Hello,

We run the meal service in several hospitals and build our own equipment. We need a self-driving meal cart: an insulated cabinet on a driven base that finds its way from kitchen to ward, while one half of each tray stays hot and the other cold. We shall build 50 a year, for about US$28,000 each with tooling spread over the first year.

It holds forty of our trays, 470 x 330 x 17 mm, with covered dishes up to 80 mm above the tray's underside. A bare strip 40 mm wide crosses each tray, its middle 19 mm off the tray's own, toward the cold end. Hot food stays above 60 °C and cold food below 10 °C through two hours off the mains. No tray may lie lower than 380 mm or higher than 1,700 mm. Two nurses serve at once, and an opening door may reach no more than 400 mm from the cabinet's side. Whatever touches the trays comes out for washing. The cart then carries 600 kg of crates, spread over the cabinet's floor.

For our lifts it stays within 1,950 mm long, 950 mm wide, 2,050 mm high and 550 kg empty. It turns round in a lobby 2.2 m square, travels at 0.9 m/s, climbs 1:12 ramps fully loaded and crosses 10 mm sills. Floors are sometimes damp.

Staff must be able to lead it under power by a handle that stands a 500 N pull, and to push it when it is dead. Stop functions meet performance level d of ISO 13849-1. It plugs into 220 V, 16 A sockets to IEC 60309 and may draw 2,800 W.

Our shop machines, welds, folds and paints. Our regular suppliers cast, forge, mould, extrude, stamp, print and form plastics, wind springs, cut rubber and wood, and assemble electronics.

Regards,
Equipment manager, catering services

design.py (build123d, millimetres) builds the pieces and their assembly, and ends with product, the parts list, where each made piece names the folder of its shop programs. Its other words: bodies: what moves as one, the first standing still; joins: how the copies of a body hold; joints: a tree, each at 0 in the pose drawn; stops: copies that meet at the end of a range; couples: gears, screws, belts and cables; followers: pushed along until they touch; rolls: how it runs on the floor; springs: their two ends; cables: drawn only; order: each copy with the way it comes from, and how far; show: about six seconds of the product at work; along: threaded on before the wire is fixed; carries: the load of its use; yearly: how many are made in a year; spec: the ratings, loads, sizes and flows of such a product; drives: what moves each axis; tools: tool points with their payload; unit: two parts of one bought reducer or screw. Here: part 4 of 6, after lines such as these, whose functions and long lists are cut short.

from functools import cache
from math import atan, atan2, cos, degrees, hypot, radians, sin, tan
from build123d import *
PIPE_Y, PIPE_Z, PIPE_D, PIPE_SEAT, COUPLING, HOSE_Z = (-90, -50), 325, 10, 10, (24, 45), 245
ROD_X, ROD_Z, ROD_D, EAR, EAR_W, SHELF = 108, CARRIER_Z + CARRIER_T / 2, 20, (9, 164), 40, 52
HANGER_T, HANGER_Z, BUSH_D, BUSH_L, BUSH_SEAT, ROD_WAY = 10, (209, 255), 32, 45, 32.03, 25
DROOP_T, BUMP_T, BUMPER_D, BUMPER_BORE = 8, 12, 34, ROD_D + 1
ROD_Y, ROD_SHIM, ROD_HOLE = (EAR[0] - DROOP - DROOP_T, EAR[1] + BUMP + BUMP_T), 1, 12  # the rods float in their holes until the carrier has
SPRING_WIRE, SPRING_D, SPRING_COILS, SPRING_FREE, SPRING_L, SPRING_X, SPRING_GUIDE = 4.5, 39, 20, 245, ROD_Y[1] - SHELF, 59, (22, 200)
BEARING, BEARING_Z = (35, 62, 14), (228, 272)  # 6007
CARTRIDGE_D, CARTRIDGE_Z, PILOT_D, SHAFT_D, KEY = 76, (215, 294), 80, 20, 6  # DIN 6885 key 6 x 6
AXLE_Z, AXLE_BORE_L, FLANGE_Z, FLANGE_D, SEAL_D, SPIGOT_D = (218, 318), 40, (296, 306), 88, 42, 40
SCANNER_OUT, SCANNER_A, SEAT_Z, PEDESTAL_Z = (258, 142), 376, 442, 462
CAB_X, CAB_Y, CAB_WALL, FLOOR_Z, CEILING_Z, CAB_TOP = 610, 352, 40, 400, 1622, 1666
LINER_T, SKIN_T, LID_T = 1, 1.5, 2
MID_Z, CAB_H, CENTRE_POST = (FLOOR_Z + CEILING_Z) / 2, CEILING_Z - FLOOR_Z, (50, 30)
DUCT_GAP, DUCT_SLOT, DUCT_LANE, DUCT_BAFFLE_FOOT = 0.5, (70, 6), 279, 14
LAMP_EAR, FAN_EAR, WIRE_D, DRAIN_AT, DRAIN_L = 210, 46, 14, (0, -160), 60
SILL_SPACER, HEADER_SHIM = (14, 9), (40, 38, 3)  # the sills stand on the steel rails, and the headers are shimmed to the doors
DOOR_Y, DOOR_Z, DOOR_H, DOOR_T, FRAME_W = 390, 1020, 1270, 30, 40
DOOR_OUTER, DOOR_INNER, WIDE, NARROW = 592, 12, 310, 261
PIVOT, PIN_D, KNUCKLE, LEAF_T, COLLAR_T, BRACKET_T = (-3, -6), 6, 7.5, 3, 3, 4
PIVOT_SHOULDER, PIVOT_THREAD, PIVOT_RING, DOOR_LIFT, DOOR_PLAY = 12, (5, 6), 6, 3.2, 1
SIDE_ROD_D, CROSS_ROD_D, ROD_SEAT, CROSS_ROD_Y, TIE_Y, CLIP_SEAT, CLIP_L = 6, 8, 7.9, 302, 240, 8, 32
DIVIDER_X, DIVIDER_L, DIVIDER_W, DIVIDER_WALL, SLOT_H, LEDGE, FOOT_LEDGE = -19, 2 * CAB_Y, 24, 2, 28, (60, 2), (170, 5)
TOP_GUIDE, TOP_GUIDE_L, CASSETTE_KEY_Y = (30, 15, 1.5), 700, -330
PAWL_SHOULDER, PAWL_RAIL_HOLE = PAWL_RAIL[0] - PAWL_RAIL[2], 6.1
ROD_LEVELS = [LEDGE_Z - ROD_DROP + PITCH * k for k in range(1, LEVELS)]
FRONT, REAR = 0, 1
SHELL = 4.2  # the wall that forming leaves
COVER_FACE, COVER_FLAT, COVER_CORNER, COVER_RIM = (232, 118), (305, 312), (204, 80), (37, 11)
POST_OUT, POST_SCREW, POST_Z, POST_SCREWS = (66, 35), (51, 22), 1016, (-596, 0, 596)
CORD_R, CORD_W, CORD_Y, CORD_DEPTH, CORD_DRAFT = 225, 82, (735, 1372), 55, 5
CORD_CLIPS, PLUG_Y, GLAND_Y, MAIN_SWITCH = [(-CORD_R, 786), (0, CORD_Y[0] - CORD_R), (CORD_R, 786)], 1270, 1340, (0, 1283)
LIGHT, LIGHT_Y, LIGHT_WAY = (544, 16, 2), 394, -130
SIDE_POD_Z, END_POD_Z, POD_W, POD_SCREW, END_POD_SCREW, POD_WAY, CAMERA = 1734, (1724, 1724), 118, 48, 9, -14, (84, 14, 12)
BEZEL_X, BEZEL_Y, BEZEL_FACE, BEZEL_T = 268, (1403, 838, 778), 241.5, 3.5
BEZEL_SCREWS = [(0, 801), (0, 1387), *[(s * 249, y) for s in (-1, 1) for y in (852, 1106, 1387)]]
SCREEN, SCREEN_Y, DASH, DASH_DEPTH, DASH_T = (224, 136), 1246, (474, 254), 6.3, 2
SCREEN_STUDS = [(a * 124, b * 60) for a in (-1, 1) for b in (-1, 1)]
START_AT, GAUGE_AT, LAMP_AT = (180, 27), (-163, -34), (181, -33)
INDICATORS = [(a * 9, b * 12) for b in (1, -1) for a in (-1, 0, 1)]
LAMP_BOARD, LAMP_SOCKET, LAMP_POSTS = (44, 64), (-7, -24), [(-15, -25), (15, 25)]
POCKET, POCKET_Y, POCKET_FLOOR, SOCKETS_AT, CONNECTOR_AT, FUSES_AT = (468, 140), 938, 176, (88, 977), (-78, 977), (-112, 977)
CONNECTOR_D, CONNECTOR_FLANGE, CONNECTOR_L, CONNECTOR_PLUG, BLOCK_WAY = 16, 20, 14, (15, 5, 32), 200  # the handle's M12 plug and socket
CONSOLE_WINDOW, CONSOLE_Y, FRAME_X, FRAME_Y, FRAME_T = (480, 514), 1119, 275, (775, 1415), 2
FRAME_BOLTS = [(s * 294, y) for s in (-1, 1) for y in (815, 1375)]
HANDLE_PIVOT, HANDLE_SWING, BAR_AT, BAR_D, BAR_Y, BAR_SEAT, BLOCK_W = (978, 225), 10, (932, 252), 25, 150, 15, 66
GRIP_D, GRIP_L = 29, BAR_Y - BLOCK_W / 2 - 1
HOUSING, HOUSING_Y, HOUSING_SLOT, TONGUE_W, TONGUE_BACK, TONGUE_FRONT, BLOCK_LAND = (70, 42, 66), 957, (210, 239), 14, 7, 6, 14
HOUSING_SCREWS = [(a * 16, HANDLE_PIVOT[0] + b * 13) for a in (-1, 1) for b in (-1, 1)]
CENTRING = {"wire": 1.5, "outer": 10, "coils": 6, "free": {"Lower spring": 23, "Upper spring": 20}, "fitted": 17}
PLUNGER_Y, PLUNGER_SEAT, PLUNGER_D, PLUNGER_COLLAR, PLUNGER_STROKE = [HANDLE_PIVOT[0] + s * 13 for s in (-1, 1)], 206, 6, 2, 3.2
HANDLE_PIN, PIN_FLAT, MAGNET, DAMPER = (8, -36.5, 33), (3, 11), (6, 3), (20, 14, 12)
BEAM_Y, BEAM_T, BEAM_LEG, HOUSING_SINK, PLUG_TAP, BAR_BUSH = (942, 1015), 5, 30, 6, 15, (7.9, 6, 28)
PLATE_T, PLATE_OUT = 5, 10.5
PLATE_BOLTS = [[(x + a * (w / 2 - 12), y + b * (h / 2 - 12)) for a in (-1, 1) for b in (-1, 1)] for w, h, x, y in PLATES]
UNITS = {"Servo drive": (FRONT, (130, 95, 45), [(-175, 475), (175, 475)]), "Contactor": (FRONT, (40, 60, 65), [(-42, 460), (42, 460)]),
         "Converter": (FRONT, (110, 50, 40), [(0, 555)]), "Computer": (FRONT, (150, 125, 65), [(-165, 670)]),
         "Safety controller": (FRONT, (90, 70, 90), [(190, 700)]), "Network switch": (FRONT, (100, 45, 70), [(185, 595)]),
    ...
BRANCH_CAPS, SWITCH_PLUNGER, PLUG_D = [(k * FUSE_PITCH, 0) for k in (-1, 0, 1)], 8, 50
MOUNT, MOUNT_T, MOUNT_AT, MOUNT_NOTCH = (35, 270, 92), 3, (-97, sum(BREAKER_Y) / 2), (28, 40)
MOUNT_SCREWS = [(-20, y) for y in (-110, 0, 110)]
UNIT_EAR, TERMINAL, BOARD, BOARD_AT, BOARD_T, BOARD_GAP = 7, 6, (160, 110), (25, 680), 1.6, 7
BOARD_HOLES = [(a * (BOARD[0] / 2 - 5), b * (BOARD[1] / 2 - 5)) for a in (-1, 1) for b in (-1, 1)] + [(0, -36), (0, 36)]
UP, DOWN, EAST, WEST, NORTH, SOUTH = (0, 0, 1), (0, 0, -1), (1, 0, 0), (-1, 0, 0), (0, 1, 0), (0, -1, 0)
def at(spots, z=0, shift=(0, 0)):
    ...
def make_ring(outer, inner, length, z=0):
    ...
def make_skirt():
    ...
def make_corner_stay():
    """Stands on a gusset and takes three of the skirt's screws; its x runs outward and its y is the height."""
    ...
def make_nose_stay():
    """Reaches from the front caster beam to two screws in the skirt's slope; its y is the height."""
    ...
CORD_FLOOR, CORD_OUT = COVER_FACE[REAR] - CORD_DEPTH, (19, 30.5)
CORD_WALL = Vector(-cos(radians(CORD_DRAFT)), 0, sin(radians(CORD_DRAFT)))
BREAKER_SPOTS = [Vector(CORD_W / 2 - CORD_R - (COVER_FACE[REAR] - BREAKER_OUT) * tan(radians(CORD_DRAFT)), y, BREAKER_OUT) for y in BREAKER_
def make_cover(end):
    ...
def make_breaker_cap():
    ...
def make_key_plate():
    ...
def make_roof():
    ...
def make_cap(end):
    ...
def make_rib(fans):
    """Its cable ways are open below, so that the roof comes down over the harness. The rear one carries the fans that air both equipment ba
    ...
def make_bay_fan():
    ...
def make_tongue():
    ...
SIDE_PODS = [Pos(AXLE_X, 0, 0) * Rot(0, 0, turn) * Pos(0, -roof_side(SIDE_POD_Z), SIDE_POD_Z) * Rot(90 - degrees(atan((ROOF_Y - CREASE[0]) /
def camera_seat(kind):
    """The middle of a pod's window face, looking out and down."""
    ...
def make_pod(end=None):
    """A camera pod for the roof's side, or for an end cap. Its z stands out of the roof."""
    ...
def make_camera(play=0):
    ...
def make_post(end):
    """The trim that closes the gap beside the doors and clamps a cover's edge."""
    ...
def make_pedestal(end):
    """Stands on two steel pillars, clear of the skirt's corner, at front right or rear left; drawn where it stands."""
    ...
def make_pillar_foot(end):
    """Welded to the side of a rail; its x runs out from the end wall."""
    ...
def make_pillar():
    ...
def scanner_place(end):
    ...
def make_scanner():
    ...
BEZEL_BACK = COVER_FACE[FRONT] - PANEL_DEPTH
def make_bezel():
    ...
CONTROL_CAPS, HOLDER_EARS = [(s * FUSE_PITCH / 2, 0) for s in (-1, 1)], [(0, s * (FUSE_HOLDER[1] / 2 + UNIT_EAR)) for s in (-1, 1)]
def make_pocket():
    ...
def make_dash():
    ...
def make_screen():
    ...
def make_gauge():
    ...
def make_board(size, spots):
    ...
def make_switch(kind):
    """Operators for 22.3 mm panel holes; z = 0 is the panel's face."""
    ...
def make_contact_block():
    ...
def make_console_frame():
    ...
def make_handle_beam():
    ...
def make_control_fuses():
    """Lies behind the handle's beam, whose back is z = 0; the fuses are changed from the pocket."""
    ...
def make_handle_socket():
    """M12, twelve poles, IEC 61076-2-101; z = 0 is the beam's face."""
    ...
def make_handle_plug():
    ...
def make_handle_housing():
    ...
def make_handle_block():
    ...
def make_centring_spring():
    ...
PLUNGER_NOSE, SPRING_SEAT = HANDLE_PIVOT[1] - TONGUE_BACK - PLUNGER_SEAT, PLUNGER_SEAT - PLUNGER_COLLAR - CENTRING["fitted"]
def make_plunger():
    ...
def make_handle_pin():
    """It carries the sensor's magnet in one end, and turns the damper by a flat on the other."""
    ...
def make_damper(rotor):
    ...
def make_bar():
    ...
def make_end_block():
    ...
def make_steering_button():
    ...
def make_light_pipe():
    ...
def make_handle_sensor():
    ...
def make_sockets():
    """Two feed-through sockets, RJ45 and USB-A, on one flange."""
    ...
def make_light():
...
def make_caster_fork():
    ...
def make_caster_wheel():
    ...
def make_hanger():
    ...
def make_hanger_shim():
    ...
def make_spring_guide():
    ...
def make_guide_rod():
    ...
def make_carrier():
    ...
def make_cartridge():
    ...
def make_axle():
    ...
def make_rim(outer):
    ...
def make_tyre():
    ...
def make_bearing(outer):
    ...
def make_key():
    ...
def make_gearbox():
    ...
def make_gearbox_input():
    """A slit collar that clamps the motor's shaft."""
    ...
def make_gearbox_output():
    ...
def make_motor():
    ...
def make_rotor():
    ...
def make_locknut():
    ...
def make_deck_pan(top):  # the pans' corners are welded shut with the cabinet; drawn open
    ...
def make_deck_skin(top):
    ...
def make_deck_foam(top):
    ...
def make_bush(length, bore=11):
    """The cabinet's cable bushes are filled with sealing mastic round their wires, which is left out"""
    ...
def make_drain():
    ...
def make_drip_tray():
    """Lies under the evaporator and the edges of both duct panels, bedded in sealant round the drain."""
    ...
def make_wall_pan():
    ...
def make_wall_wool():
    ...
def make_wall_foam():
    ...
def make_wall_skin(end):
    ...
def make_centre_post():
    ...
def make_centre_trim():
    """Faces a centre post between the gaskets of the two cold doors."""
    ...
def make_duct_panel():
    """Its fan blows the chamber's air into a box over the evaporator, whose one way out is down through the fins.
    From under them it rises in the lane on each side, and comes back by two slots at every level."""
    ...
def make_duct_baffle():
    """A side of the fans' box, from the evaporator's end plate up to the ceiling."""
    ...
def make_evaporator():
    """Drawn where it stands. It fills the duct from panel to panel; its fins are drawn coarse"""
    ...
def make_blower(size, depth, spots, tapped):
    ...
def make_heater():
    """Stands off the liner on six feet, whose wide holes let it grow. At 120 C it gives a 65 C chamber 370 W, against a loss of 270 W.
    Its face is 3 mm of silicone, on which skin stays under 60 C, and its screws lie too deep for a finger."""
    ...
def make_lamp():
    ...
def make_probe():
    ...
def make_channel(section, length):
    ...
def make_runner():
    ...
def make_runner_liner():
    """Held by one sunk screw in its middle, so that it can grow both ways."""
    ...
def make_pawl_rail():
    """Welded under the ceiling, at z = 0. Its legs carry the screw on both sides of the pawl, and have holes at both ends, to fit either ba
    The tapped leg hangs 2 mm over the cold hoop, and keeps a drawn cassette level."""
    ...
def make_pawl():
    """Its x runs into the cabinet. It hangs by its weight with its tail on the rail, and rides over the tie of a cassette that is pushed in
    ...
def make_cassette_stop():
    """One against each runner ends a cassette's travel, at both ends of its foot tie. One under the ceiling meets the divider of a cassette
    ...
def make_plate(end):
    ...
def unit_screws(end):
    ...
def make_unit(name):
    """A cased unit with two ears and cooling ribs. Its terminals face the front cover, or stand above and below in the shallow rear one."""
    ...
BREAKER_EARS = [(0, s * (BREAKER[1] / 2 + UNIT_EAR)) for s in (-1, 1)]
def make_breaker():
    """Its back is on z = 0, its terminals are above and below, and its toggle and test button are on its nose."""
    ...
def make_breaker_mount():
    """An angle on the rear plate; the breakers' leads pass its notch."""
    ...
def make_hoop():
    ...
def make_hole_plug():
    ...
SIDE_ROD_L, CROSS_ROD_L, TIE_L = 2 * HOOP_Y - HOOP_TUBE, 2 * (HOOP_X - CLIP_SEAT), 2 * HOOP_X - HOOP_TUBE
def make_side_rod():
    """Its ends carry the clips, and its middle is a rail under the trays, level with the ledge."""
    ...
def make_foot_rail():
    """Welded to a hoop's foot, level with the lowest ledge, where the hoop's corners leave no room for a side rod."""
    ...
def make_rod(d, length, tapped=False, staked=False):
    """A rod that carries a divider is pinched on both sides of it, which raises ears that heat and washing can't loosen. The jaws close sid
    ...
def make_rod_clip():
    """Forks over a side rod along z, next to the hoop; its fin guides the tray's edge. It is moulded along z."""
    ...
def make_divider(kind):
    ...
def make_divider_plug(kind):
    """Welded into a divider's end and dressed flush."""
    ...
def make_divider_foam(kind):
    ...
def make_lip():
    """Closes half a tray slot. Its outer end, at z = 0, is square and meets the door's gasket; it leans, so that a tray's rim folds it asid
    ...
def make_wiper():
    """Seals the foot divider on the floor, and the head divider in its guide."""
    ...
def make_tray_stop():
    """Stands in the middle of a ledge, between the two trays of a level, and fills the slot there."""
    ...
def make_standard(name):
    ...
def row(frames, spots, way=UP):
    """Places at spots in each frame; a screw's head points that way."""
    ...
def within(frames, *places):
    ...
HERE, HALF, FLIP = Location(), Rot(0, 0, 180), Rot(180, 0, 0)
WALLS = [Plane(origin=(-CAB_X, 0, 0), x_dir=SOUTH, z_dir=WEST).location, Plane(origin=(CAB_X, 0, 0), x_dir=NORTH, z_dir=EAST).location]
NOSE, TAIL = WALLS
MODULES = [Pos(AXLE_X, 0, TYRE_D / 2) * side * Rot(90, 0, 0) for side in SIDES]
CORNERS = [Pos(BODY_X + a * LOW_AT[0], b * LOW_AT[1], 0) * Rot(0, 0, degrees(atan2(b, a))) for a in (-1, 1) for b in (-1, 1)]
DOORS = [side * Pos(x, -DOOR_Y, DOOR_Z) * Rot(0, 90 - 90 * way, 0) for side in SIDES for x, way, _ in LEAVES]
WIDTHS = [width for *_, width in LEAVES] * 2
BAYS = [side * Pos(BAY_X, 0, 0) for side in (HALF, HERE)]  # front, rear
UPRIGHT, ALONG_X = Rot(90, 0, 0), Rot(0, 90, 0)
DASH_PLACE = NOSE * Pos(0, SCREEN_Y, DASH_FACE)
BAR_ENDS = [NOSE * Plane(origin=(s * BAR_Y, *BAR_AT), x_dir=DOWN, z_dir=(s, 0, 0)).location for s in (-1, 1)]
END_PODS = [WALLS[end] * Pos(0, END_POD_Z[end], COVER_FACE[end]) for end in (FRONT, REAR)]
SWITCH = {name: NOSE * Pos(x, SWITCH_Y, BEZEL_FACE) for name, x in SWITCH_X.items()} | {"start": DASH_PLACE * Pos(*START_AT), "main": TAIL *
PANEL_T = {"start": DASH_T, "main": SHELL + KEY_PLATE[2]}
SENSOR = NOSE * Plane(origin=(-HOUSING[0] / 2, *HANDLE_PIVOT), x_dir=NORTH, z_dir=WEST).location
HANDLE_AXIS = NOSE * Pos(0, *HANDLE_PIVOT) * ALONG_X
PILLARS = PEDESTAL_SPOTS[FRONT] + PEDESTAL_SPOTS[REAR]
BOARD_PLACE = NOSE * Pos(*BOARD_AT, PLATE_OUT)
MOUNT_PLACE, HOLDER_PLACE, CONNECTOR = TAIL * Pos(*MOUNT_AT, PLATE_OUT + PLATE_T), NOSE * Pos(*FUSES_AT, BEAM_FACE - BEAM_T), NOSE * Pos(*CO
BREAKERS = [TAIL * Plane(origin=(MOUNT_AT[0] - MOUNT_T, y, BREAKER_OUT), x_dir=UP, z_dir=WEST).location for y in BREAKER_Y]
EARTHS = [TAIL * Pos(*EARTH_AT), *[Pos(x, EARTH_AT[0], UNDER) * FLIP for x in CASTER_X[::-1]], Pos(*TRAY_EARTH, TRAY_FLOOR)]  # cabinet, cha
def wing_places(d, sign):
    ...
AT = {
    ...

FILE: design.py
    "Front post": within([NOSE * Pos(0, POST_Z, 0)], HALF, HERE), "Rear post": within([TAIL * Pos(0, POST_Z, 0)], HALF, HERE), "Post screw": wing_places(-2, 1),
    "Side pod": SIDE_PODS, "Front pod": END_PODS[:1], "Rear pod": END_PODS[1:], "Camera": within(SIDE_PODS, camera_seat(0)) + within(END_PODS, camera_seat(1)),
    "Side pod screw": row(SIDE_PODS, [(s * POD_SCREW, 0, -SHELL) for s in (-1, 1)], DOWN),
    "End pod screw": row(END_PODS, [(s * POD_SCREW, END_POD_SCREW, -SHELL) for s in (-1, 1)], DOWN),
    "Front pedestal": [HERE], "Rear pedestal": [HERE], "Safety scanner": [scanner_place(end) for end in (FRONT, REAR)],
    "Scanner screw": row([scanner_place(end) for end in (FRONT, REAR)], [(0, s * 18, -4) for s in (-1, 1)], DOWN),
    "Pedestal screw": row([HERE], at(PILLARS, PEDESTAL_Z - 5)),
    "Light strip": [WALLS[end] * Pos(0, LIGHT_Y, COVER_FACE[end]) for end in (FRONT, REAR)],
    "Mains plug": [TAIL * Pos(CORD_R, PLUG_Y, CORD_FLOOR + CORD_OUT[1]) * Rot(-90, 0, 0)], "Plug clip": [TAIL * Pos(CORD_R, PLUG_Y, CORD_FLOOR)],
    "Lead clip": [TAIL * Pos(x, y, CORD_FLOOR) * Rot(0, 0, 0 if x else 90) for x, y in CORD_CLIPS],
    "Clip screw": row([TAIL], at([*CORD_CLIPS, (CORD_R, PLUG_Y)], CORD_FLOOR + 1.5)), "Clip nut": row([TAIL], at([*CORD_CLIPS, (CORD_R, PLUG_Y)], CORD_FLOOR - SHELL), DOWN),
    "Key plate": [TAIL * Pos(*MAIN_SWITCH, COVER_FACE[REAR])], "Breaker cap": row([TAIL], BREAKER_SPOTS, CORD_WALL),
    "Lead gland": [TAIL * Pos(-CORD_R, GLAND_Y, CORD_FLOOR)], "Gland nut": [TAIL * Pos(-CORD_R, GLAND_Y, CORD_FLOOR - SHELL) * FLIP],

    "Console frame": [NOSE], "Handle beam": [NOSE], "Frame bolt": row([NOSE], at(FRAME_BOLTS, FRAME_T)),
    "Bezel standoff": row([NOSE], at(BEZEL_SCREWS, BEZEL_BACK - SHELL - FRAME_T)), "Bezel": [NOSE], "Bezel screw": row([NOSE], at(BEZEL_SCREWS, BEZEL_FACE)),
    "Handle pocket": [NOSE * Pos(0, POCKET_Y, BEZEL_FACE - BEZEL_T) * Rot(0, 180, 0)], "Service sockets": [NOSE * Pos(*SOCKETS_AT, POCKET_FLOOR)],
    "Screen plate": [DASH_PLACE], "Touchscreen": [DASH_PLACE], "Screen stud": row([DASH_PLACE], at(SCREEN_STUDS), DOWN), "Screen nut": row([DASH_PLACE], at(SCREEN_STUDS, -DASH_T - 3), DOWN),
    "Battery gauge": [DASH_PLACE * Pos(*GAUGE_AT)], "Indicator board": [DASH_PLACE * Pos(*LAMP_AT, -12 - BOARD_T)],

    "Green light pipe": row([DASH_PLACE], at(INDICATORS[:3], -9.5, LAMP_AT)), "Red light pipe": row([DASH_PLACE], at(INDICATORS[3:], -9.5, LAMP_AT)),
    "Board standoff": row([BOARD_PLACE], at(BOARD_HOLES)) + row([DASH_PLACE], at(LAMP_POSTS, 0, LAMP_AT), DOWN),
    "Board screw": row([BOARD_PLACE], at(BOARD_HOLES, PLATE_T + BOARD_GAP + BOARD_T)) + row([DASH_PLACE], at(LAMP_POSTS, -12 - BOARD_T, LAMP_AT), DOWN),
    "Control board": [BOARD_PLACE * Pos(0, 0, PLATE_T + BOARD_GAP)],
    "Speed selector": [SWITCH["speed"]], "Horn button": [SWITCH["horn"]], "Stop button": [SWITCH["stop"]], "Start button": [SWITCH["start"]], "Key switch": [SWITCH["mode"], SWITCH["main"]],
    "Contact block": [place * Pos(0, 0, -PANEL_T.get(name, BEZEL_T)) for name, place in SWITCH.items()],
    "Handle housing": [NOSE], "Handle block": [NOSE], "Housing screw": row([NOSE], at(HOUSING_SCREWS, POCKET_FLOOR + HOUSING[2] - HOUSING_SINK)),
    "Handle pin": [HANDLE_AXIS], "Sensor magnet": [HANDLE_AXIS * Pos(0, 0, HANDLE_PIN[1])],
    **{name: [HANDLE_AXIS * Pos(0, 0, HOUSING[0] / 2 - DAMPER[1])] for name in ("Damper case", "Damper rotor")},
    "Plunger": row([NOSE], [(0, y, PLUNGER_SEAT) for y in PLUNGER_Y]), "Spring plug": row([NOSE], [(0, y, SPRING_SEAT - 10) for y in PLUNGER_Y], DOWN),
    **{name: [NOSE * Pos(0, y, SPRING_SEAT)] for name, y in zip(CENTRING["free"], PLUNGER_Y)},
    "Handle socket": [CONNECTOR], "Handle plug": [CONNECTOR], "Socket nut": [CONNECTOR * Pos(0, 0, -BEAM_T) * FLIP],
    "Control fuses": [HOLDER_PLACE], "Holder screw": row([HOLDER_PLACE], at(HOLDER_EARS, -2), DOWN), "Bar bush": row([NOSE], [(0, BAR_AT[0], BAR_AT[1] - BAR_D / 2 + 3)], DOWN),
    "Handle sensor": [SENSOR], "Sensor screw": row([SENSOR], [(s * 15, 0, 3) for s in (-1, 1)]),
    "Handle bar": [NOSE * Pos(0, *BAR_AT) * ALONG_X], "End block": BAR_ENDS, "Handle grip": within(BAR_ENDS, FLIP), "Steering button": within(BAR_ENDS, Pos(35, 0, 36)),
    "Earth stud": [EARTHS[0] * Pos(0, 0, -SKIN_T)], "Earth lug": EARTHS, "Earth nut": [EARTHS[0] * Pos(0, 0, 1)], "Earth screw": within(EARTHS[1:], Pos(0, 0, 1)),
    "Front plate": [NOSE * Pos(0, 0, PLATE_OUT)], "Rear plate": [TAIL * Pos(0, 0, PLATE_OUT)],
    "Plate screw": [place for end in (FRONT, REAR) for place in row([WALLS[end]], at(PLATE_BOLTS[end], PLATE_OUT + PLATE_T))],
    **{name: [WALLS[end] * Pos(x, y, PLATE_OUT + PLATE_T) for x, y in spots] for name, (end, _, spots) in UNITS.items()},
    "Breaker mount": [MOUNT_PLACE], "Mount screw": row([MOUNT_PLACE], at(MOUNT_SCREWS, MOUNT_T)), "Breaker": BREAKERS, "Breaker screw": row(BREAKERS, at(BREAKER_EARS, 2)),
    "Unit screw": [place for end in (FRONT, REAR) for place in row([WALLS[end]], at(unit_screws(end), PLATE_OUT + PLATE_T + 2))],
}

STANDARD = {
    "Caster bolt": "ISO4017 M8x16", "Box bolt": "ISO4017 M8x20", "Tray bolt": "ISO4017 M8x20", "Cooling nut": "CLINCH M6", "Guard bolt": "ISO4762 M5x10", "Low scanner screw": "ISO7380 M4x10",
    "Battery screw": "ISO7380 M6x12", "Cooling screw": "ISO4762 M6x10", "Hanger bolt": "ISO4762 M8x16", "Rod screw": "ISO7380 M10x25", "Gearbox screw": "ISO7380 M6x50",
    "Motor screw": "ISO4762 M5x20", "Collar screw": "ISO4762 M5x16", "Wheel bolt": "ISO4762 M8x20", "Duct screw": "TAPPING 4.2x9.5", "Evaporator screw": "ISO7380 M4x8", "Fan screw": "ISO7380 M4x10", "Heater screw": "ISO7380 M5x6",
    "Ceiling screw": "TAPPING 4.2x9.5", "Cabinet bolt": "ISO4762 M8x20", "Header nut": "CLINCH M5", "Wing nut insert": "CLINCH M4", "Frame nut": "CLINCH M6",
    "Plate standoff": "STANDOFF M5x12", "Tie screw": "ISO7380 M5x10", "Leaf screw": "ISO7380 M4x16", "Strike screw": "ISO7380 M4x16", "Lock screw": "ISO7380 M3x8",
    "Sill screw": "ISO10642 M6x30", "Header screw": "ISO7380 M5x16", "Bracket screw": "ISO7380 M4x12", "Roof screw": "ISO7380 M4x10", "Post screw": "ISO7380 M4x12",
    "Side pod screw": "TAPPING 3.5x13", "End pod screw": "TAPPING 3.5x16", "Scanner screw": "ISO4762 M4x12", "Pedestal screw": "ISO4762 M5x16",
    "Clip screw": "ISO7380 M3x10", "Frame bolt": "ISO4762 M6x12", "Bezel standoff": "STANDOFF M4x20", "Bezel screw": "ISO7380 M4x10", "Screen stud": "STUD M3x10",
    "Screen nut": "ISO4032 M3", "Board standoff": "STANDOFF M3x12", "Board screw": "ISO7045 M3x6", "Housing screw": "ISO4762 M5x70",
    "Spring plug": "ISO4026 M12x10", "Sensor screw": "ISO7380 M3x10", "Plate screw": "ISO4762 M5x12", "Unit screw": "ISO4762 M4x8",
    "Fuse screw": "ISO4762 M8x12", "Earth stud": "STUD M4x12", "Earth nut": "ISO10511 M4", "Earth screw": "ISO4762 M4x6", "Clip nut": "ISO10511 M3",
    "Heater nut": "CLINCH M5", "Skirt screw": "ISO7380 M6x16", "Box screw": "ISO7380 M4x6", "Bay fan screw": "TAPPING 4.2x38",
    "Runner screw": "ISO10642 M4x10", "Runner nut": "CLINCH M4", "Trim screw": "TAPPING 3.5x9.5", "Catch screw": "ISO7380 M3x8", "Holder screw": "ISO4762 M4x6",
    "Mount screw": "ISO4762 M4x8", "Breaker screw": "ISO4762 M4x6",
}


def copies(name, piece=None):
    piece = make_standard(STANDARD[name]) if piece is None else piece
    return [place * piece for place in AT[name]]


if __name__ == "__main__":
    assembly = Compound(children=[
        *copies("Left rail", make_rail(-1)),  # Left rail
        *copies("Right rail", make_rail(1)),  # Right rail
        *copies("Caster beam", make_cross_member(False)),  # Caster beam
        *copies("Drive beam", make_cross_member(True)),  # Drive beam
        *copies("Hanger post", make_hanger_post()),  # Hanger post
        *copies("Caster post", make_caster_post()),  # Caster post
        *copies("Caster pad", make_caster_pad()),  # Caster pad
        *copies("Gusset", make_gusset()),  # Gusset
        *copies("Corner stay", make_corner_stay()),  # Corner stay
        *copies("Nose stay", make_nose_stay()),  # Nose stay
        *copies("Front pillar foot", make_pillar_foot(FRONT)),  # Front pillar foot
        *copies("Rear pillar foot", make_pillar_foot(REAR)),  # Rear pillar foot
        *copies("Scanner pillar", make_pillar()),  # Scanner pillar
        *copies("Scanner guard", make_guard()),  # Scanner guard
        *copies("Battery box", make_battery_box()),  # Battery box
        *copies("Drawer guide", make_drawer_guide()),  # Drawer guide
        *copies("Drain drawer", make_drawer()),  # Drain drawer
        *copies("Drawer pull", make_drawer_pull()),  # Drawer pull
        *copies("Cooling tray", make_cooling_tray()),  # Cooling tray
        *copies("Air baffle", make_baffle()),  # Air baffle
        *copies("Refrigerant pipe", make_pipe()),  # Refrigerant pipe
        *copies("Hanger", make_hanger()),  # Hanger
        *copies("Hanger shim", make_hanger_shim()),  # Hanger shim
        *copies("Guide rod", make_guide_rod()),  # Guide rod
        *copies("Drive spring", make_ring(SPRING_D, SPRING_D - 2 * SPRING_WIRE, SPRING_L)),  # Drive spring
        *copies("Spring guide", make_spring_guide()),  # Spring guide
        *copies("Droop stop", make_ring(BUMPER_D, BUMPER_BORE, DROOP_T)),  # Droop stop
        *copies("Bump stop", make_ring(BUMPER_D, BUMPER_BORE, BUMP_T)),  # Bump stop
        *copies("Wheel carrier", make_carrier()),  # Wheel carrier
        *copies("Bearing cartridge", make_cartridge()),  # Bearing cartridge
        *copies("Axle", make_axle()),  # Axle
        *copies("Bearing spacer", make_ring(42, BEARING[0] + 0.2, BEARING_Z[1] - BEARING_Z[0] - BEARING[2], BEARING_Z[0] + BEARING[2])),  # Bearing spacer
        *copies("Inner rim", make_rim(False)),  # Inner rim
        *copies("Outer rim", make_rim(True)),  # Outer rim
        *copies("Floor pan", make_deck_pan(False)),  # Floor pan
        *copies("Floor skin", make_deck_skin(False)),  # Floor skin
        *copies("Ceiling pan", make_deck_pan(True)),  # Ceiling pan
        *copies("Ceiling skin", make_deck_skin(True)),  # Ceiling skin
        *copies("Wall pan", make_wall_pan()),  # Wall pan
        *copies("Front wall skin", make_wall_skin(FRONT)),  # Front wall skin
        *copies("Rear wall skin", make_wall_skin(REAR)),  # Rear wall skin
        *copies("Centre post", make_centre_post()),  # Centre post
        *copies("Centre trim", make_centre_trim()),  # Centre trim
        *copies("Duct panel", make_duct_panel()),  # Duct panel
        *copies("Duct baffle", make_duct_baffle()),  # Duct baffle
        *copies("Drain pipe", make_drain()),  # Drain pipe
        *copies("Drip tray", make_drip_tray()),  # Drip tray
        *copies("Runner", make_runner()),  # Runner
        *copies("Runner liner", make_runner_liner()),  # Runner liner
        *copies("Top guide", make_channel(TOP_GUIDE, TOP_GUIDE_L)),  # Top guide
        *copies("Cassette stop", make_cassette_stop()),  # Cassette stop
        *copies("Cassette key", make_cassette_stop()),  # Cassette key
        *copies("Pawl rail", make_pawl_rail()),  # Pawl rail
        *copies("Cassette pawl", make_pawl()),  # Cassette pawl
        *copies("Hoop", make_hoop()),  # Hoop
        *copies("Side rod", make_side_rod()),  # Side rod
        *copies("Foot rail", make_foot_rail()),  # Foot rail
        *copies("Cross rod", make_rod(CROSS_ROD_D, CROSS_ROD_L, staked=True)),  # Cross rod
        *copies("Tie rod", make_rod(CROSS_ROD_D, TIE_L, True, staked=True)),  # Tie rod
        *copies("Rod clip", make_rod_clip()),  # Rod clip
        *copies("Divider", make_divider("level")),  # Divider
        *copies("Foot divider", make_divider("foot")),  # Foot divider
        *copies("Top divider", make_divider("top")),  # Top divider
        *copies("Head divider", make_divider("head")),  # Head divider
        *copies("Divider plug", make_divider_plug("level")),  # Divider plug
        *copies("Foot plug", make_divider_plug("foot")),  # Foot plug
        *copies("Head plug", make_divider_plug("head")),  # Head plug
        *copies("Tray stop", make_tray_stop()),  # Tray stop
        *copies("Tray lip", make_lip()),  # Tray lip
        *copies("Wiper", make_wiper()),  # Wiper
        *copies("Door stile", make_frame_bar(DOOR_H)),  # Door stile
        *copies("Wide door rail", make_frame_bar(WIDE, True)),  # Wide door rail
        *copies("Narrow door rail", make_frame_bar(NARROW, True)),  # Narrow door rail
        *copies("Door grip", make_grip()),  # Door grip
        *copies("Corner key", make_corner_key()),  # Corner key
        *copies("Wide pane", make_pane(WIDE)),  # Wide pane
        *copies("Narrow pane", make_pane(NARROW)),  # Narrow pane
        *copies("Hinge leaf", make_leaf()),  # Hinge leaf
        *copies("Strike", make_strike()),  # Strike
        *copies("Sill", make_sill()),  # Sill
        *copies("Header", make_header()),  # Header
        *copies("Header shim", make_header_shim()),  # Header shim
        *copies("Outer bracket", make_pivot_bracket(False)),  # Outer bracket
        *copies("Centre bracket", make_pivot_bracket(True)),  # Centre bracket
        *copies("Top outer bracket", make_pivot_bracket(False, top=True)),  # Top outer bracket
        *copies("Top centre bracket", make_pivot_bracket(True, top=True)),  # Top centre bracket
        *copies("Pivot pin", make_pivot_pin()),  # Pivot pin
        *copies("Skirt", make_skirt()),  # Skirt
        *copies("Front cover", make_cover(FRONT)),  # Front cover
        *copies("Rear cover", make_cover(REAR)),  # Rear cover
        *copies("Front cap", make_cap(FRONT)),  # Front cap
        *copies("Rear cap", make_cap(REAR)),  # Rear cap
        *copies("Roof", make_roof()),  # Roof
        *copies("Roof rib", make_rib(False)),  # Roof rib
        *copies("Fan rib", make_rib(True)),  # Fan rib
        *copies("Roof tongue", make_tongue()),  # Roof tongue
        *copies("Front post", make_post(FRONT)),  # Front post
        *copies("Rear post", make_post(REAR)),  # Rear post
        *copies("Side pod", make_pod()),  # Side pod
        *copies("Front pod", make_pod(FRONT)),  # Front pod
        *copies("Rear pod", make_pod(REAR)),  # Rear pod
        *copies("Front pedestal", make_pedestal(FRONT)),  # Front pedestal
        *copies("Rear pedestal", make_pedestal(REAR)),  # Rear pedestal
        *copies("Console frame", make_console_frame()),  # Console frame
        *copies("Handle beam", make_handle_beam()),  # Handle beam
        *copies("Bezel", make_bezel()),  # Bezel
        *copies("Handle pocket", make_pocket()),  # Handle pocket
        *copies("Screen plate", make_dash()),  # Screen plate
        *copies("Indicator board", make_board(LAMP_BOARD, LAMP_POSTS)),  # Indicator board
        *copies("Control board", make_board(BOARD, BOARD_HOLES)),  # Control board
        *copies("Handle housing", make_handle_housing()),  # Handle housing
        *copies("Handle block", make_handle_block()),  # Handle block
        *copies("Handle pin", make_handle_pin()),  # Handle pin
        *copies("Plunger", make_plunger()),  # Plunger
        *copies("Handle bar", make_bar()),  # Handle bar
        *copies("End block", make_end_block()),  # End block
        *copies("Handle grip", make_ring(GRIP_D, BAR_D, GRIP_L)),  # Handle grip
        *copies("Lower spring", make_centring_spring()),  # Lower spring
        *copies("Upper spring", make_centring_spring()),  # Upper spring
        *copies("Front plate", make_plate(FRONT)),  # Front plate
        *copies("Rear plate", make_plate(REAR)),  # Rear plate
        *copies("Breaker mount", make_breaker_mount()),  # Breaker mount
        *copies("Caster plate", make_caster_plate()),  # Caster plate
        *copies("Caster fork", make_caster_fork()),  # Caster fork
        *copies("Caster wheel", make_caster_wheel()),  # Caster wheel
        *copies("Low scanner", make_low_scanner()),  # Low scanner
        *copies("Low scanner hood", make_low_hood()),  # Low scanner hood
        *copies("Battery", make_battery()),  # Battery
        *copies("Fuse block", make_fuse_block()),  # Fuse block
        *copies("Main contactor", make_isolator()),  # Main contactor
        *copies("Water pan", make_water_pan()),  # Water pan
        *copies("Drawer catch", make_catch()),  # Drawer catch
        *copies("Release base", make_release_base()),  # Release base
        *copies("Release lever", make_release_lever()),  # Release lever
        *copies("Compressor", make_compressor()),  # Compressor
        *copies("Condenser", make_condenser()),  # Condenser
        *copies("Pipe coupling", make_coupling()),  # Pipe coupling
        *copies("Guide bush", make_ring(BUSH_D, ROD_D + 0.02, BUSH_L)),  # Guide bush
        *copies("Rod shim", make_ring(ROD_D, 10.2, ROD_SHIM)),  # Rod shim
        *copies("Bearing outer ring", make_bearing(True)),  # Bearing outer ring
        *copies("Bearing inner ring", make_bearing(False)),  # Bearing inner ring
        *copies("Axle seal", make_ring(BEARING[1], SEAL_D, 7, CARTRIDGE_Z[1] - 7)),  # Axle seal
        *copies("Axle nut", make_locknut()),  # Axle nut
        *copies("Gearbox", make_gearbox()),  # Gearbox
        *copies("Gearbox output", make_gearbox_output()),  # Gearbox output
        *copies("Gearbox input", make_gearbox_input()),  # Gearbox input
        *copies("Drive key", make_key()),  # Drive key
        *copies("Motor", make_motor()),  # Motor
        *copies("Motor rotor", make_rotor()),  # Motor rotor
        *copies("Tyre", make_tyre()),  # Tyre
        *copies("Floor foam", make_deck_foam(False)),  # Floor foam
        *copies("Ceiling foam", make_deck_foam(True)),  # Ceiling foam
        *copies("Wall foam", make_wall_foam()),  # Wall foam
        *copies("Wall wool", make_wall_wool()),  # Wall wool
        *copies("Divider foam", make_divider_foam("level")),  # Divider foam
        *copies("Foot foam", make_divider_foam("foot")),  # Foot foam
        *copies("Top foam", make_divider_foam("top")),  # Top foam
        *copies("Head foam", make_divider_foam("head")),  # Head foam
        *copies("Hole plug", make_hole_plug()),  # Hole plug
        *copies("Large rivet nut", make_rivet_nut(8)),  # Large rivet nut
        *copies("Small rivet nut", make_rivet_nut(6)),  # Small rivet nut
        *copies("Tube cap", make_tube_cap()),  # Tube cap
        *copies("Wall bush", make_bush(CAB_WALL)),  # Wall bush
        *copies("Ceiling bush", make_bush(CAB_TOP - CEILING_Z)),  # Ceiling bush
        *copies("Pipe bush", make_bush(12, PIPE_D - 0.4)),  # Pipe bush
        *copies("Evaporator", make_evaporator()),  # Evaporator
        *copies("Cold fan", make_blower(120, 32, [(52, 52), (-52, -52)], True)),  # Cold fan
        *copies("Hot fan", make_blower(75, 18, [(0, FAN_EAR), (0, -FAN_EAR)], False)),  # Hot fan
        *copies("Bay fan", make_bay_fan()),  # Bay fan
        *copies("Heater", make_heater()),  # Heater
        *copies("UV lamp", make_lamp()),  # UV lamp
        *copies("Probe", make_probe()),  # Probe
        *copies("Wide gasket", make_gasket(WIDE)),  # Wide gasket
        *copies("Narrow gasket", make_gasket(NARROW)),  # Narrow gasket
        *copies("Wide glazing", make_glazing(WIDE)),  # Wide glazing
        *copies("Narrow glazing", make_glazing(NARROW)),  # Narrow glazing
        *copies("Sill spacer", make_ring(SILL_SPACER[0], 6.4, SILL_SPACER[1])),  # Sill spacer
        *copies("Pivot ring", make_ring(2 * PIN_D, PIN_D + 0.2, PIVOT_RING - DOOR_PLAY)),  # Pivot ring
        *copies("Pivot screw", make_pivot_screw()),  # Pivot screw
        *copies("Pawl ring", make_ring(2 * PIN_D, PIN_D + 0.2, PIVOT_RING)),  # Pawl ring
        *copies("Pawl screw", make_pivot_screw(PAWL_SHOULDER)),  # Pawl screw
        *copies("Door catch", make_door_catch()),  # Door catch
        *copies("Door lock", make_lock()),  # Door lock
        *copies("Lock bolt", make_bolt()),  # Lock bolt
        *copies("Door buffer", make_buffer()),  # Door buffer
        *copies("Camera", make_camera()),  # Camera
        *copies("Safety scanner", make_scanner()),  # Safety scanner
        *copies("Light strip", make_light()),  # Light strip
        *copies("Mains plug", make_plug()),  # Mains plug
        *copies("Plug clip", make_clip(PLUG_D, CORD_OUT[1], 30)),  # Plug clip
        *copies("Lead clip", make_clip(13, CORD_OUT[0], 14)),  # Lead clip
        *copies("Lead gland", make_gland()),  # Lead gland
        *copies("Gland nut", make_ring(27, 20, 6)),  # Gland nut
        *copies("Breaker cap", make_breaker_cap()),  # Breaker cap
        *copies("Key plate", make_key_plate()),  # Key plate
        *copies("Service sockets", make_sockets()),  # Service sockets
        *copies("Handle socket", make_handle_socket()),  # Handle socket
        *copies("Socket nut", make_ring(CONNECTOR_FLANGE + 2, CONNECTOR_D, 4)),  # Socket nut
        *copies("Handle plug", make_handle_plug()),  # Handle plug
        *copies("Touchscreen", make_screen()),  # Touchscreen
        *copies("Battery gauge", make_gauge()),  # Battery gauge
        *copies("Green light pipe", make_light_pipe()),  # Green light pipe
        *copies("Red light pipe", make_light_pipe()),  # Red light pipe
        *copies("Speed selector", make_switch("knob")),  # Speed selector
        *copies("Horn button", make_switch("button")),  # Horn button
        *copies("Stop button", make_switch("stop")),  # Stop button
        *copies("Start button", make_switch("button")),  # Start button
        *copies("Key switch", make_switch("key")),  # Key switch
        *copies("Contact block", make_contact_block()),  # Contact block
        *copies("Bar bush", make_ring(*BAR_BUSH)),  # Bar bush
        *copies("Earth lug", make_ring(10, 4.3, 1)),  # Earth lug
        *copies("Speaker", make_unit("Speaker")),  # Speaker
        *copies("Handle sensor", make_handle_sensor()),  # Handle sensor
        *copies("Sensor magnet", make_ring(MAGNET[0], 0, MAGNET[1])),  # Sensor magnet
        *copies("Damper case", make_damper(False)),  # Damper case
        *copies("Damper rotor", make_damper(True)),  # Damper rotor
        *copies("Steering button", make_steering_button()),  # Steering button
        *copies("Servo drive", make_unit("Servo drive")),  # Servo drive
        *copies("Contactor", make_unit("Contactor")),  # Contactor
        *copies("Converter", make_unit("Converter")),  # Converter
        *copies("Computer", make_unit("Computer")),  # Computer
        *copies("Safety controller", make_unit("Safety controller")),  # Safety controller
        *copies("Network switch", make_unit("Network switch")),  # Network switch
        *copies("Inertial sensor", make_unit("Inertial sensor")),  # Inertial sensor
        *copies("Inverter", make_unit("Inverter")),  # Inverter
        *copies("Breaker", make_breaker()),  # Breaker
        *copies("Relay", make_unit("Relay")),  # Relay
        *copies("Control fuses", make_control_fuses()),  # Control fuses
        *copies("Branch fuses", make_unit("Branch fuses")),  # Branch fuses
        *copies("Lamp relay", make_unit("Lamp relay")),  # Lamp relay
        *copies("Mains relay", make_unit("Mains relay")),  # Mains relay
        *copies("Plug switch", make_unit("Plug switch")),  # Plug switch
        *copies("Caster bolt"),  # Caster bolt
        *copies("Box bolt"),  # Box bolt
        *copies("Tray bolt"),  # Tray bolt
        *copies("Cooling nut"),  # Cooling nut
        *copies("Guard bolt"),  # Guard bolt
        *copies("Low scanner screw"),  # Low scanner screw
        *copies("Battery screw"),  # Battery screw
        *copies("Cooling screw"),  # Cooling screw
        *copies("Hanger bolt"),  # Hanger bolt
        *copies("Rod screw"),  # Rod screw
        *copies("Gearbox screw"),  # Gearbox screw
        *copies("Motor screw"),  # Motor screw
        *copies("Collar screw"),  # Collar screw
        *copies("Wheel bolt"),  # Wheel bolt
        *copies("Duct screw"),  # Duct screw
        *copies("Evaporator screw"),  # Evaporator screw
        *copies("Fan screw"),  # Fan screw
        *copies("Heater screw"),  # Heater screw
        *copies("Ceiling screw"),  # Ceiling screw
        *copies("Cabinet bolt"),  # Cabinet bolt
        *copies("Header nut"),  # Header nut
        *copies("Wing nut insert"),  # Wing nut insert
        *copies("Frame nut"),  # Frame nut
        *copies("Plate standoff"),  # Plate standoff
        *copies("Tie screw"),  # Tie screw
        *copies("Leaf screw"),  # Leaf screw
        *copies("Strike screw"),  # Strike screw
        *copies("Lock screw"),  # Lock screw
        *copies("Sill screw"),  # Sill screw
        *copies("Header screw"),  # Header screw
        *copies("Bracket screw"),  # Bracket screw
        *copies("Roof screw"),  # Roof screw
        *copies("Post screw"),  # Post screw
        *copies("Side pod screw"),  # Side pod screw
        *copies("End pod screw"),  # End pod screw
        *copies("Scanner screw"),  # Scanner screw
        *copies("Pedestal screw"),  # Pedestal screw
        *copies("Clip screw"),  # Clip screw
        *copies("Frame bolt"),  # Frame bolt
        *copies("Bezel standoff"),  # Bezel standoff
        *copies("Bezel screw"),  # Bezel screw
        *copies("Screen stud"),  # Screen stud
        *copies("Screen nut"),  # Screen nut
        *copies("Board standoff"),  # Board standoff
        *copies("Board screw"),  # Board screw
        *copies("Housing screw"),  # Housing screw
        *copies("Spring plug"),  # Spring plug
        *copies("Sensor screw"),  # Sensor screw
        *copies("Plate screw"),  # Plate screw
        *copies("Unit screw"),  # Unit screw
        *copies("Fuse screw"),  # Fuse screw
        *copies("Earth stud"),  # Earth stud
        *copies("Earth nut"),  # Earth nut

        *copies("Earth screw"),  # Earth screw
        *copies("Clip nut"),  # Clip nut
        *copies("Heater nut"),  # Heater nut
        *copies("Skirt screw"),  # Skirt screw
        *copies("Box screw"),  # Box screw
        *copies("Bay fan screw"),  # Bay fan screw
        *copies("Runner screw"),  # Runner screw
        *copies("Runner nut"),  # Runner nut
        *copies("Trim screw"),  # Trim screw
        *copies("Catch screw"),  # Catch screw
        *copies("Holder screw"),  # Holder screw
        *copies("Mount screw"),  # Mount screw
        *copies("Breaker screw"),  # Breaker screw
    ])


# ---------------------------------------------------------------- the product

STEEL, INOX, ALU, PROFILE, SHEET = "mild steel S235", "stainless steel 304", "aluminium 6061-T6", "aluminium 6063-T6", "aluminium 5052-H32"
FERRITIC = "stainless steel 430"  # where a magnet or a magnetic gasket must hold
YELLOW, GREY, BLACK, SLATE, DARK, PALE = "#f0ee3c paint", "#78797d paint", "#2e2f32 paint", "#48494d paint", "#3a3b3e paint", "#cdd0d6 paint"
SATIN, BRIGHT, LINER, STONE, SEAL, RIM = "#d0d3dc paint", "polished stainless steel", "stainless steel", "#a5a5a6 plastic", "#939496 rubber", "#35363a paint"
CASTER, LOW_SCANNER = "swivel castor 125 x 50, polyurethane on cast iron, double ball race, 450 kg", "safety-related 2D laser scanner 270 degrees with field outputs, 24 V 4 W"
MOTOR = "brushless servo motor 48 V 750 W, 2.39 N m at 3000 rpm, with encoders, 24 V spring brake and hand release"
GEARBOX, WHEEL_BEARING = "planetary gearbox 40:1, size 80, 110 N m rated, 176 N m peak", "ball bearing 6007-2RS 35 x 62 x 14"
FOAM = "two-part polyurethane foam, one shot for the floor"
RELEASE_UNIT, DAMPER_UNIT = "over-centre parking lever for two Bowden cables, with switch 24 V", "rotary damper 20 x 14, both ways, 1 N m at 20 rpm"
LOCK_UNIT = "solenoid cabinet lock 24 V 3 W, locked without current, with a bevelled 8 mm bolt that holds 1000 N"
PITCHES = {3: 0.5, 4: 0.7, 5: 0.8, 6: 1, 8: 1.25}


def thread(male, d, start, end, pitch=None):
    return {"male": male, "d": d, "pitch": pitch or PITCHES[d], "from": list(start), "to": list(end)}


def tapped(d, spots, way, depth):
    return [thread(False, d, spot, Vector(spot) + Vector(way) * depth) for spot in spots]


def made(name, material, finish):
    return {name: {"folder": name.lower().replace(" ", "_"), "material": material, "finish": finish}}


def bought(name, what, finish, material, grams, threads=None):
    return {name: {"bought": what, "finish": finish, "material": material, "grams": grams} | ({"threads": threads} if threads else {})}


def every(*names):
    return [f"{name}-{k + 1}" for name in names for k in range(len(AT[name]))]


def share(k, parts, *names):
    """The k-th of so many equal shares of the copies of each piece."""
    return [copy for name in names for n in [len(AT[name]) // parts] for copy in every(name)[k * n:(k + 1) * n]]


def pairs(how, first, second):
    """Joins the copies of two lists in step; the shorter list is spread over the longer."""
    n = max(len(first), len(second))
    return [[first[k * len(first) // n], second[k * len(second) // n], how] for k in range(n)]


def each(how, first, second):
    return [[a, b, how] for a in first for b in second]


def axis_of(place, way=UP):
    return [round(v, 6) for v in (Location(place.position * 0, place.orientation) * Pos(*way)).position]


def point(place, *spot):
    return [round(v, 3) for v in (place * Pos(*spot)).position]


def place_of(copy):
    name, _, number = copy.rpartition("-")
    return AT[name][int(number) - 1]


def put(names, way=UP, travel=300):
    return [{"put": list(names), "from": list(way), "travel": travel}]


def singly(names, way=UP, travel=300):
    return [step for name in names for step in put([name], way, travel)]


def along(names, way=UP, travel=40):
    """Each copy comes in along its own axis."""
    ways = {}
    for name in names:
        ways.setdefault(tuple(axis_of(place_of(name), way)), []).append(name)
    return [step for direction, group in ways.items() for step in put(group, direction, travel)]


def group(name, steps, way=UP, travel=300, path=None, **more):
    return [{"group": name, "steps": steps}, {"put": ["@" + name]} | ({"path": path} if path else {"from": list(way), "travel": travel}) | more]


def first(name):
    return [{"put": [name]}]


BARREL = [thread(True, 22, (0, 0, 0), (0, 0, -16), 1)]
SIDE_NAMES, BAY_NAMES, CASTER_NAMES = ("left", "right"), ("front cassette", "rear cassette"), [f"{a} {b} caster" for a in ("front", "rear") for b in ("left", "right")]
DOOR_NAMES = [f"{side} {bay} {kind} door" for side, bays in zip(SIDE_NAMES, (("front", "rear"), ("rear", "front"))) for bay, kinds in zip(bays, (("hot", "cold"), ("cold", "hot"))) for kind in kinds]
BOLT_NAMES, PAWL_NAMES = [f"{name} bolt" for name in DOOR_NAMES], [f"{name} pawl" for name in BAY_NAMES]
OUTWARD = [axis_of(m) for m in MODULES]
CASSETTE = ("Hoop", "Side rod", "Foot rail", "Cross rod", "Rod clip", "Divider", "Foot divider", "Top divider", "Head divider", "Tie rod", "Tie screw", "Hole plug",
            "Divider plug", "Foot plug", "Head plug", "Divider foam", "Foot foam", "Top foam", "Head foam", "Tray lip", "Tray stop", "Wiper")


def door(k, *names):
    """The copies in door k; a name in small letters is that of a wide or a narrow piece."""
    size, rank = "Wide" if WIDTHS[k] == WIDE else "Narrow", WIDTHS[:k].count(WIDTHS[k])
    return [copy for name in names for copy in (share(rank, 4, f"{size} {name}") if name.islower() else share(k, 8, name))]


def module_joins(k):
    m = lambda *names: share(k, 2, *names)
    return [*each("glue", m("Guide bush"), m("Wheel carrier")), *each("press", m("Bearing cartridge"), m("Wheel carrier")), *each("press", m("Bearing outer ring", "Axle seal"), m("Bearing cartridge")),
            *each("press", m("Bearing inner ring"), m("Axle")), *each("press", m("Drive key"), m("Gearbox output")), *each("clamp", m("Gearbox input"), m("Motor rotor")),
            *each("press", m("Tyre"), m("Inner rim", "Outer rim")), *pairs("glue", m("Bump stop"), m("Hanger")), *pairs("glue", m("Droop stop"), m("Hanger"))]


def door_joins(k):
    keys, rails = door(k, "Corner key"), door(k, "door rail")
    return [*pairs("glue", keys, door(k, "Door stile")), *pairs("glue", keys, rails * 2), *each("glue", door(k, "Door grip"), door(k, "Door stile")[1:]),
            *each("glue", door(k, "Door buffer"), [rails[LEAVES[k % 4][1] < 0]])]


def stack(k):
    """Each divider of a cassette from the foot up, with its rods, end plugs, foam, seals and tray stop."""
    c, twos = (lambda *names: share(k, 2, *names)), lambda names: [names[n:n + 2] for n in range(0, len(names), 2)]
    ties, lips, wipers = twos(c("Tie rod")), twos(c("Tray lip")), c("Wiper")
    return zip(c("Foot divider", "Divider", "Top divider", "Head divider"), [ties[0], *twos(c("Cross rod")), *ties[1:]], twos(c("Foot plug", "Divider plug", "Head plug")),
               c("Foot foam", "Divider foam", "Top foam", "Head foam"), [wipers[:1], *lips[:-1], lips[-1] + wipers[1:]], [*[[stop] for stop in c("Tray stop")], []])


def cassette_joins(k):
    c = lambda *names: share(k, 2, *names)
    clips, rods = c("Rod clip"), c("Cross rod")
    return [*pairs("weld", c("Side rod"), c("Hoop")), *pairs("weld", c("Foot rail"), c("Hoop")), *pairs("press", c("Hole plug"), c("Hoop")),
            *[[clip, rods[n // 4 * 2 + n % 2], "press"] for n, clip in enumerate(clips)],
            *[join for divider, carriers, plugs, _, seals, stop in stack(k)
              for join in (*each("press", carriers + seals, [divider]), *each("weld", plugs + stop, [divider]))]]


def module_steps(k):
    m, out = (lambda *names: share(k, 2, *names)), OUTWARD[k]
    back, rings = [-v for v in out], list(zip(m("Bearing outer ring"), m("Bearing inner ring")))
    bushes, hangers = m("Guide bush"), m("Hanger")
    wheel = first(*m("Tyre")) + put(m("Inner rim"), back, 100) + put(m("Outer rim"), out, 100)
    steps = (first(*m("Wheel carrier")) + put(bushes[::2], DOWN, 60) + put(bushes[1::2], UP, 60) + put(m("Bearing cartridge"), back, 90)
             + put(rings[1], out, 40) + put(m("Axle seal"), out, 20) + put(m("Bearing spacer"), back, 80) + put(rings[0], back, 50)
             + put(m("Axle"), out, 110) + put(m("Axle nut"), back, 30)
             + group(f"gearbox {k + 1}", [{"put": m("Gearbox", "Gearbox output", "Gearbox input")}] + put(m("Drive key"), axis_of(MODULES[k], EAST), 20), back, 60)
             + along(m("Gearbox screw"), UP, 130) + put(m("Motor", "Motor rotor"), back, 50) + along(m("Motor screw", "Collar screw"), UP, 120)
             + put(m("Guide rod"), UP, 220) + put(m("Drive spring"), UP, 150) + put(m("Spring guide"), UP, 220) + put(m("Rod shim", "Bump stop"), UP, 30) + put(m("Droop stop"), DOWN, 20)
             + [step for hanger in hangers for step in along([hanger], EAST, 120)] + along(m("Rod screw")))
    return (group(f"{SIDE_NAMES[k]} drive module", steps, DOWN, 400) + put(m("Hanger shim"), out, 55) + along(m("Hanger bolt"), UP, 80)
            + group(f"{SIDE_NAMES[k]} wheel", wheel, out, 150) + along(m("Wheel bolt"), UP, 60))


def door_steps(k):
    d, run = (lambda *names: door(k, *names)), axis_of(DOORS[k], EAST)
    stiles, keys, inward = d("Door stile"), d("Corner key"), axis_of(DOORS[k], NORTH)
    keyed = lambda n: first(stiles[n]) + put([keys[2 * n]], axis_of(DOORS[k], DOWN), 100) + put([keys[2 * n + 1]], axis_of(DOORS[k], UP), 100)
    glazed = [step for n, (pane, channel) in enumerate(zip(d("pane"), d("glazing")))
              for step in group(f"{DOOR_NAMES[k]} pane {n + 1}", first(pane) + [{"put": [channel], "in_place": "wound"}], run, 300)]
    steps = (keyed(0) + put(d("door rail"), run, 100) + glazed + put(d("Door grip"), run, 100) + group(f"{DOOR_NAMES[k]} stile", keyed(1), run, 100)
             + put(d("gasket"), inward, 20) + put(d("Hinge leaf"), [-v for v in inward], 40) + along(d("Leaf screw")) + put(d("Strike"), UP, 20) + along(d("Strike screw", "Door buffer")))
    return group(DOOR_NAMES[k], steps, path=[[0, 0, DOOR_LIFT], [-200 * v for v in inward]]) + put(d("Pivot ring"), [-v for v in inward], 30) + along(d("Pivot screw"), UP, 30)


def cassette_steps(k):
    c, out = (lambda *names: share(k, 2, *names)), axis_of(BAYS[k], EAST)
    back, hoops, sides = [-v for v in out], c("Hoop"), c("Side rod")
    hoop = lambda n: first(hoops[n]) + put([*sides[n * len(ROD_LEVELS):(n + 1) * len(ROD_LEVELS)], c("Foot rail")[n]], out if n == 0 else back, 50)
    steps = hoop(0)
    for n, (divider, rods, plugs, foam, seals, stop) in enumerate(stack(k)):
        clips = c("Rod clip")[4 * n - 4:4 * n] if n else []
        level = (first(divider) + put(rods, out, 300) + along(plugs[:1], UP, 10) + [{"put": [foam], "in_place": "poured"}] + along(plugs[1:], UP, 10)
                 + along(seals, UP, DIVIDER_L + 10) + singly(stop, UP, 20) + (put(clips[:2], back, 40) + put(clips[2:], out, 40) if clips else []))
        steps += group(f"{BAY_NAMES[k]} level {n + 1}", level, out, 60)
    steps += group(f"{BAY_NAMES[k]} hoop", hoop(1), out, 60) + along(c("Tie screw")) + along(c("Hole plug"), UP, 10)
    return group(BAY_NAMES[k], steps, SOUTH, 800) + singly(c("Pawl ring", "Cassette pawl"), SOUTH, 70) + along(c("Pawl screw"), UP, 30)


def pivot_steps(top, k):
    """The brackets of one sill with their pins, or those of one header."""
    brackets = put(share(k, 2, "Top outer bracket", "Top centre bracket"), DOWN, 20) if top else put(share(k, 2, "Outer bracket", "Centre bracket"), UP, 20) + along(share(k, 2, "Pivot pin"), UP, 20)
    return brackets + along(share(2 * top + k, 4, "Bracket screw"))


def plate_steps(end):
    out, names = axis_of(WALLS[end]), [name for name, unit in UNITS.items() if unit[0] == end]
    count = len(unit_screws(FRONT))
    steps = first(every("Front plate", "Rear plate")[end]) + put(every(*names), out, 120) + along(every("Unit screw")[count:] if end else every("Unit screw")[:count], UP, 120)
    if end == FRONT:
        steps += along(every("Board standoff")[:-2], DOWN, 20) + put(every("Control board"), out, 120) + along(every("Board screw")[:-2], UP, 120)
    else:
        steps += along(every("Breaker mount"), UP, 120) + along(every("Mount screw"), UP, 120) + along(every("Breaker"), UP, 80) + along(every("Breaker screw"), UP, 80)
    return group(f"equipment {end + 1}", steps, out, 200) + along(share(end, 2, "Plate screw"), UP, 150)


def wall_steps(end):
    skin = every("Front wall skin", "Rear wall skin")[end]
    steps = first(skin) + along(share(end, 2, "Plate standoff"), DOWN, 20) + along(share(end, 2, "Wing nut insert"), UP, 10) + (along(["Earth stud-1"], DOWN, 20) if end else along(every("Frame nut"), UP, 10))
    return group(f"wall skin {end + 1}", steps, axis_of(WALLS[end]), 100)


def pod_steps(name, pod, camera, screws):
    return group(name, first(pod) + along([camera], UP, 20), axis_of(place_of(pod)), 40) + along(screws, UP, 30)


CHASSIS = (first("Left rail-1") + put(every("Caster beam", "Drive beam"), UP, 100) + put(["Right rail-1"], NORTH, 100) + put(every("Caster post", "Hanger post", "Gusset"), DOWN, 200) + put(every("Caster pad"), DOWN, 50)
           + put(every("Corner stay", "Nose stay", "Front pillar foot", "Rear pillar foot"), UP, 200) + put(every("Scanner pillar"), UP, 30)
           + [{"put": every("Tube cap")[k:4:2], "path": [[16 * s, 0, 0], [0, 0, 80]]} for k, s in enumerate((-1, 1))] + along(every("Tube cap")[4:] + every("Large rivet nut", "Small rivet nut"), UP, 20))
CASTOR_STEPS = [step for k in range(4) for step in put(share(k, 4, "Caster plate", "Caster fork", "Caster wheel"), DOWN, 100)] + [{"put": every("Caster bolt")[k::2], "path": [[0, 0, -30], [0, 20 * s, 0], [0, 0, -100]]} for k, s in enumerate((-1, 1))]
GUARD_STEPS = [step for k in range(4) for step in group(f"low scanner {k + 1}", first(f"Scanner guard-{k + 1}") + put(share(k, 4, "Low scanner", "Low scanner hood"), axis_of(CORNERS[k], EAST), 80)
                                                         + along(share(k, 4, "Low scanner screw")), DOWN, 300)] + along(every("Guard bolt"), UP, 200)
COOLING = (group("condensing unit", first("Cooling tray-1") + put(every("Air baffle"), UP, 200) + along(every("Cooling nut"), UP, 10) + put(every("Compressor", "Condenser"), UP, 200)
                 + put(every("Release base", "Release lever"), SOUTH, 60) + along(every("Cooling screw"), UP, 200) + along(["Earth lug-4"]) + along(["Earth screw-3"]), DOWN, 300)
           + along(every("Tray bolt"), UP, 150))
POWER = (group("battery box", first("Battery box-1") + put(every("Drawer guide", "Drawer catch", "Main contactor"), UP, 250) + along(every("Box screw"), UP, 250)
               + put(["Battery-1"], EAST, 400) + along(every("Battery screw")) + along(["Fuse block-1"]) + along(["Fuse screw-1"]), DOWN, 300)
         + along(every("Box bolt"), UP, 250))
DUCT_TURNS = [{"at": [s * CENTRE_POST[0] / 2, 0, CEILING_Z - DUCT_GAP], "axis": [0, -s, 0], "angle": 5} for s in (-1, 1)]  # a panel's foot swings out over the drip tray and the stop
DUCT_PATHS = [[[0, 0, -22], [70 * s, 0, 0], [0, -800, 0]] for s in (-1, 1)]  # then it goes under the pawl's rail and past the centre post
CABINET = (first("Floor pan-1") + along(every("Runner nut"), UP, 10) + put(["Drain pipe-1"], DOWN, 100) + put(["Floor skin-1"], DOWN, 100) + put(every("Runner", "Centre post"), UP, 50)
           + put(every("Cassette stop"), UP, 50)
           + [step for end in (FRONT, REAR) for step in group(f"wall pan {end + 1}", first(f"Wall pan-{end + 1}") + along(share(end, 2, "Heater nut"), UP, 10) + along(share(end, 2, "Wall wool"), UP, 50), UP, 50)]
           + group("ceiling pan", first("Ceiling pan-1") + put(every("Top guide", "Cassette key", "Pawl rail"), DOWN, 50), UP, 50)
           + group("ceiling skin", first("Ceiling skin-1") + along(every("Header nut"), UP, 10), UP, 50) + wall_steps(FRONT) + wall_steps(REAR) + [{"put": ["Drip tray-1"], "path": [[0, 0, 20], [80, 0, 0], [0, -800, 0]]}]
           + along(every("Wall bush", "Ceiling bush", "Pipe bush"), UP, 50) + [{"put": [name], "in_place": "poured"} for name in every("Floor foam", "Ceiling foam", "Wall foam")]
           + group("cold unit", first("Duct panel-1") + put(every("Duct baffle"), EAST, 60) + put(["Evaporator-1", "Cold fan-1"], EAST, 60) + along(every("Evaporator screw") + share(0, 2, "Fan screw"))
                   + put(share(1, 2, "Pipe coupling"), DOWN, 30), path=DUCT_PATHS[FRONT], turn=DUCT_TURNS[FRONT])
           + along(share(0, 2, "Duct screw")) + put(every("Refrigerant pipe"), DOWN, PIPE_L) + put(share(0, 2, "Pipe coupling"), DOWN, 30))
LINING = (group("rear duct panel", first("Duct panel-2") + put(["Cold fan-2"], WEST, 60) + along(share(1, 2, "Fan screw")), path=DUCT_PATHS[REAR], turn=DUCT_TURNS[REAR])
          + along(share(1, 2, "Duct screw")) + put(every("Heater"), SOUTH, 700) + along(every("Heater screw"))
          + put(every("UV lamp", "Hot fan", "Probe"), SOUTH, 800) + along(every("Ceiling screw"))
          + put(every("Runner liner"), SOUTH, 750) + along(every("Runner screw"), UP, 20) + along(every("Centre trim"), SOUTH, 20) + along(every("Trim screw"), UP, 20))
HUNG = (put(every("Sill spacer"), UP, 20) + [step for k in (0, 1) for step in group(f"{SIDE_NAMES[k]} sill", first(f"Sill-{k + 1}") + pivot_steps(0, k), OUTWARD[k], 100)] + along(every("Sill screw"))
        + put(every("Header shim"), UP, 20)
        + [step for k in (0, 1) for step in group(f"{SIDE_NAMES[k]} header", first(f"Header-{k + 1}") + pivot_steps(1, k) + put(share(k, 2, "Door catch"), DOWN, 20) + along(share(k, 2, "Catch screw")), UP, 50)]
        + along(every("Header screw")) + [step for k in range(8) for step in door_steps(k)]
        + [step for k in range(8) for step in put(door(k, "Door lock", "Lock bolt"), UP, 40)] + along(every("Lock screw"), UP, 70))
BLOCKS = every("Contact block")
CONSOLE = (first("Screen plate-1") + along(every("Screen stud") + every("Board standoff")[-2:], DOWN, 20) + along(every("Green light pipe", "Red light pipe", "Start button"), UP, 30)
           + put(every("Touchscreen", "Battery gauge", "Indicator board") + BLOCKS[4:5], EAST, 60) + along(every("Screen nut") + every("Board screw")[-2:]))
BEZEL = (first("Bezel-1") + put(["Handle pocket-1"], EAST, 30) + put(["Service sockets-1"], WEST, 80) + group("screen plate", CONSOLE, WEST, 80)
         + put(every("Speed selector", "Horn button", "Stop button") + ["Key switch-1"], WEST, 30) + put(BLOCKS[:4], EAST, 60))
LEVER = (first("Handle block-1") + put(["Handle bar-1"], SOUTH, 250) + along(["Bar bush-1"], UP, 80) + along(every("Handle grip"), DOWN, 160) + along(every("End block"), UP, 40) + along(every("Steering button"), UP, 30))
HANDLE = (first("Handle housing-1") + group("lever", LEVER, DOWN, 60) + group("handle pin", first("Handle pin-1") + put(["Sensor magnet-1"], NORTH, 10), NORTH, 80)
          + put(every("Damper case", "Damper rotor"), SOUTH, 30) + put(every("Plunger"), EAST, 60) + put(every(*CENTRING["free"]), EAST, 40)
          + along(every("Spring plug"), UP, 20) + put(["Handle sensor-1"], NORTH, 20) + along(every("Sensor screw"), UP, 20))
REAR_COVER = (first("Rear cover-1") + along(every("Breaker cap", "Key plate"), UP, 15) + put(every("Lead gland", "Plug clip", "Lead clip") + ["Light strip-2", "Key switch-2"], EAST, 80) + put(["Gland nut-1", BLOCKS[5]], WEST, 80)
              + along(every("Clip screw"), UP, 80) + along(every("Clip nut"), UP, 20) + put(["Mains plug-1"], EAST, 80))
CAMERAS = every("Camera")
ROOF = (first("Roof-1") + put(every("Roof rib"), DOWN, 220) + group("fan rib", first("Fan rib-1") + put(every("Bay fan"), WEST, 40) + along(every("Bay fan screw"), UP, 50), DOWN, 220)
        + [step for k in (0, 1) for step in pod_steps(f"side pod {k + 1}", f"Side pod-{k + 1}", CAMERAS[k], share(k, 2, "Side pod screw"))]
        + [step for end, name in enumerate(("Front", "Rear")) for step in group(f"{name.lower()} cap", first(f"{name} cap-1") + put([f"Roof tongue-{end + 1}"], axis_of(WALLS[end], DOWN), 260)
                                                                               + pod_steps(f"{name.lower()} pod", f"{name} pod-1", CAMERAS[2 + end], share(end, 2, "End pod screw")), axis_of(WALLS[end]), 50)])
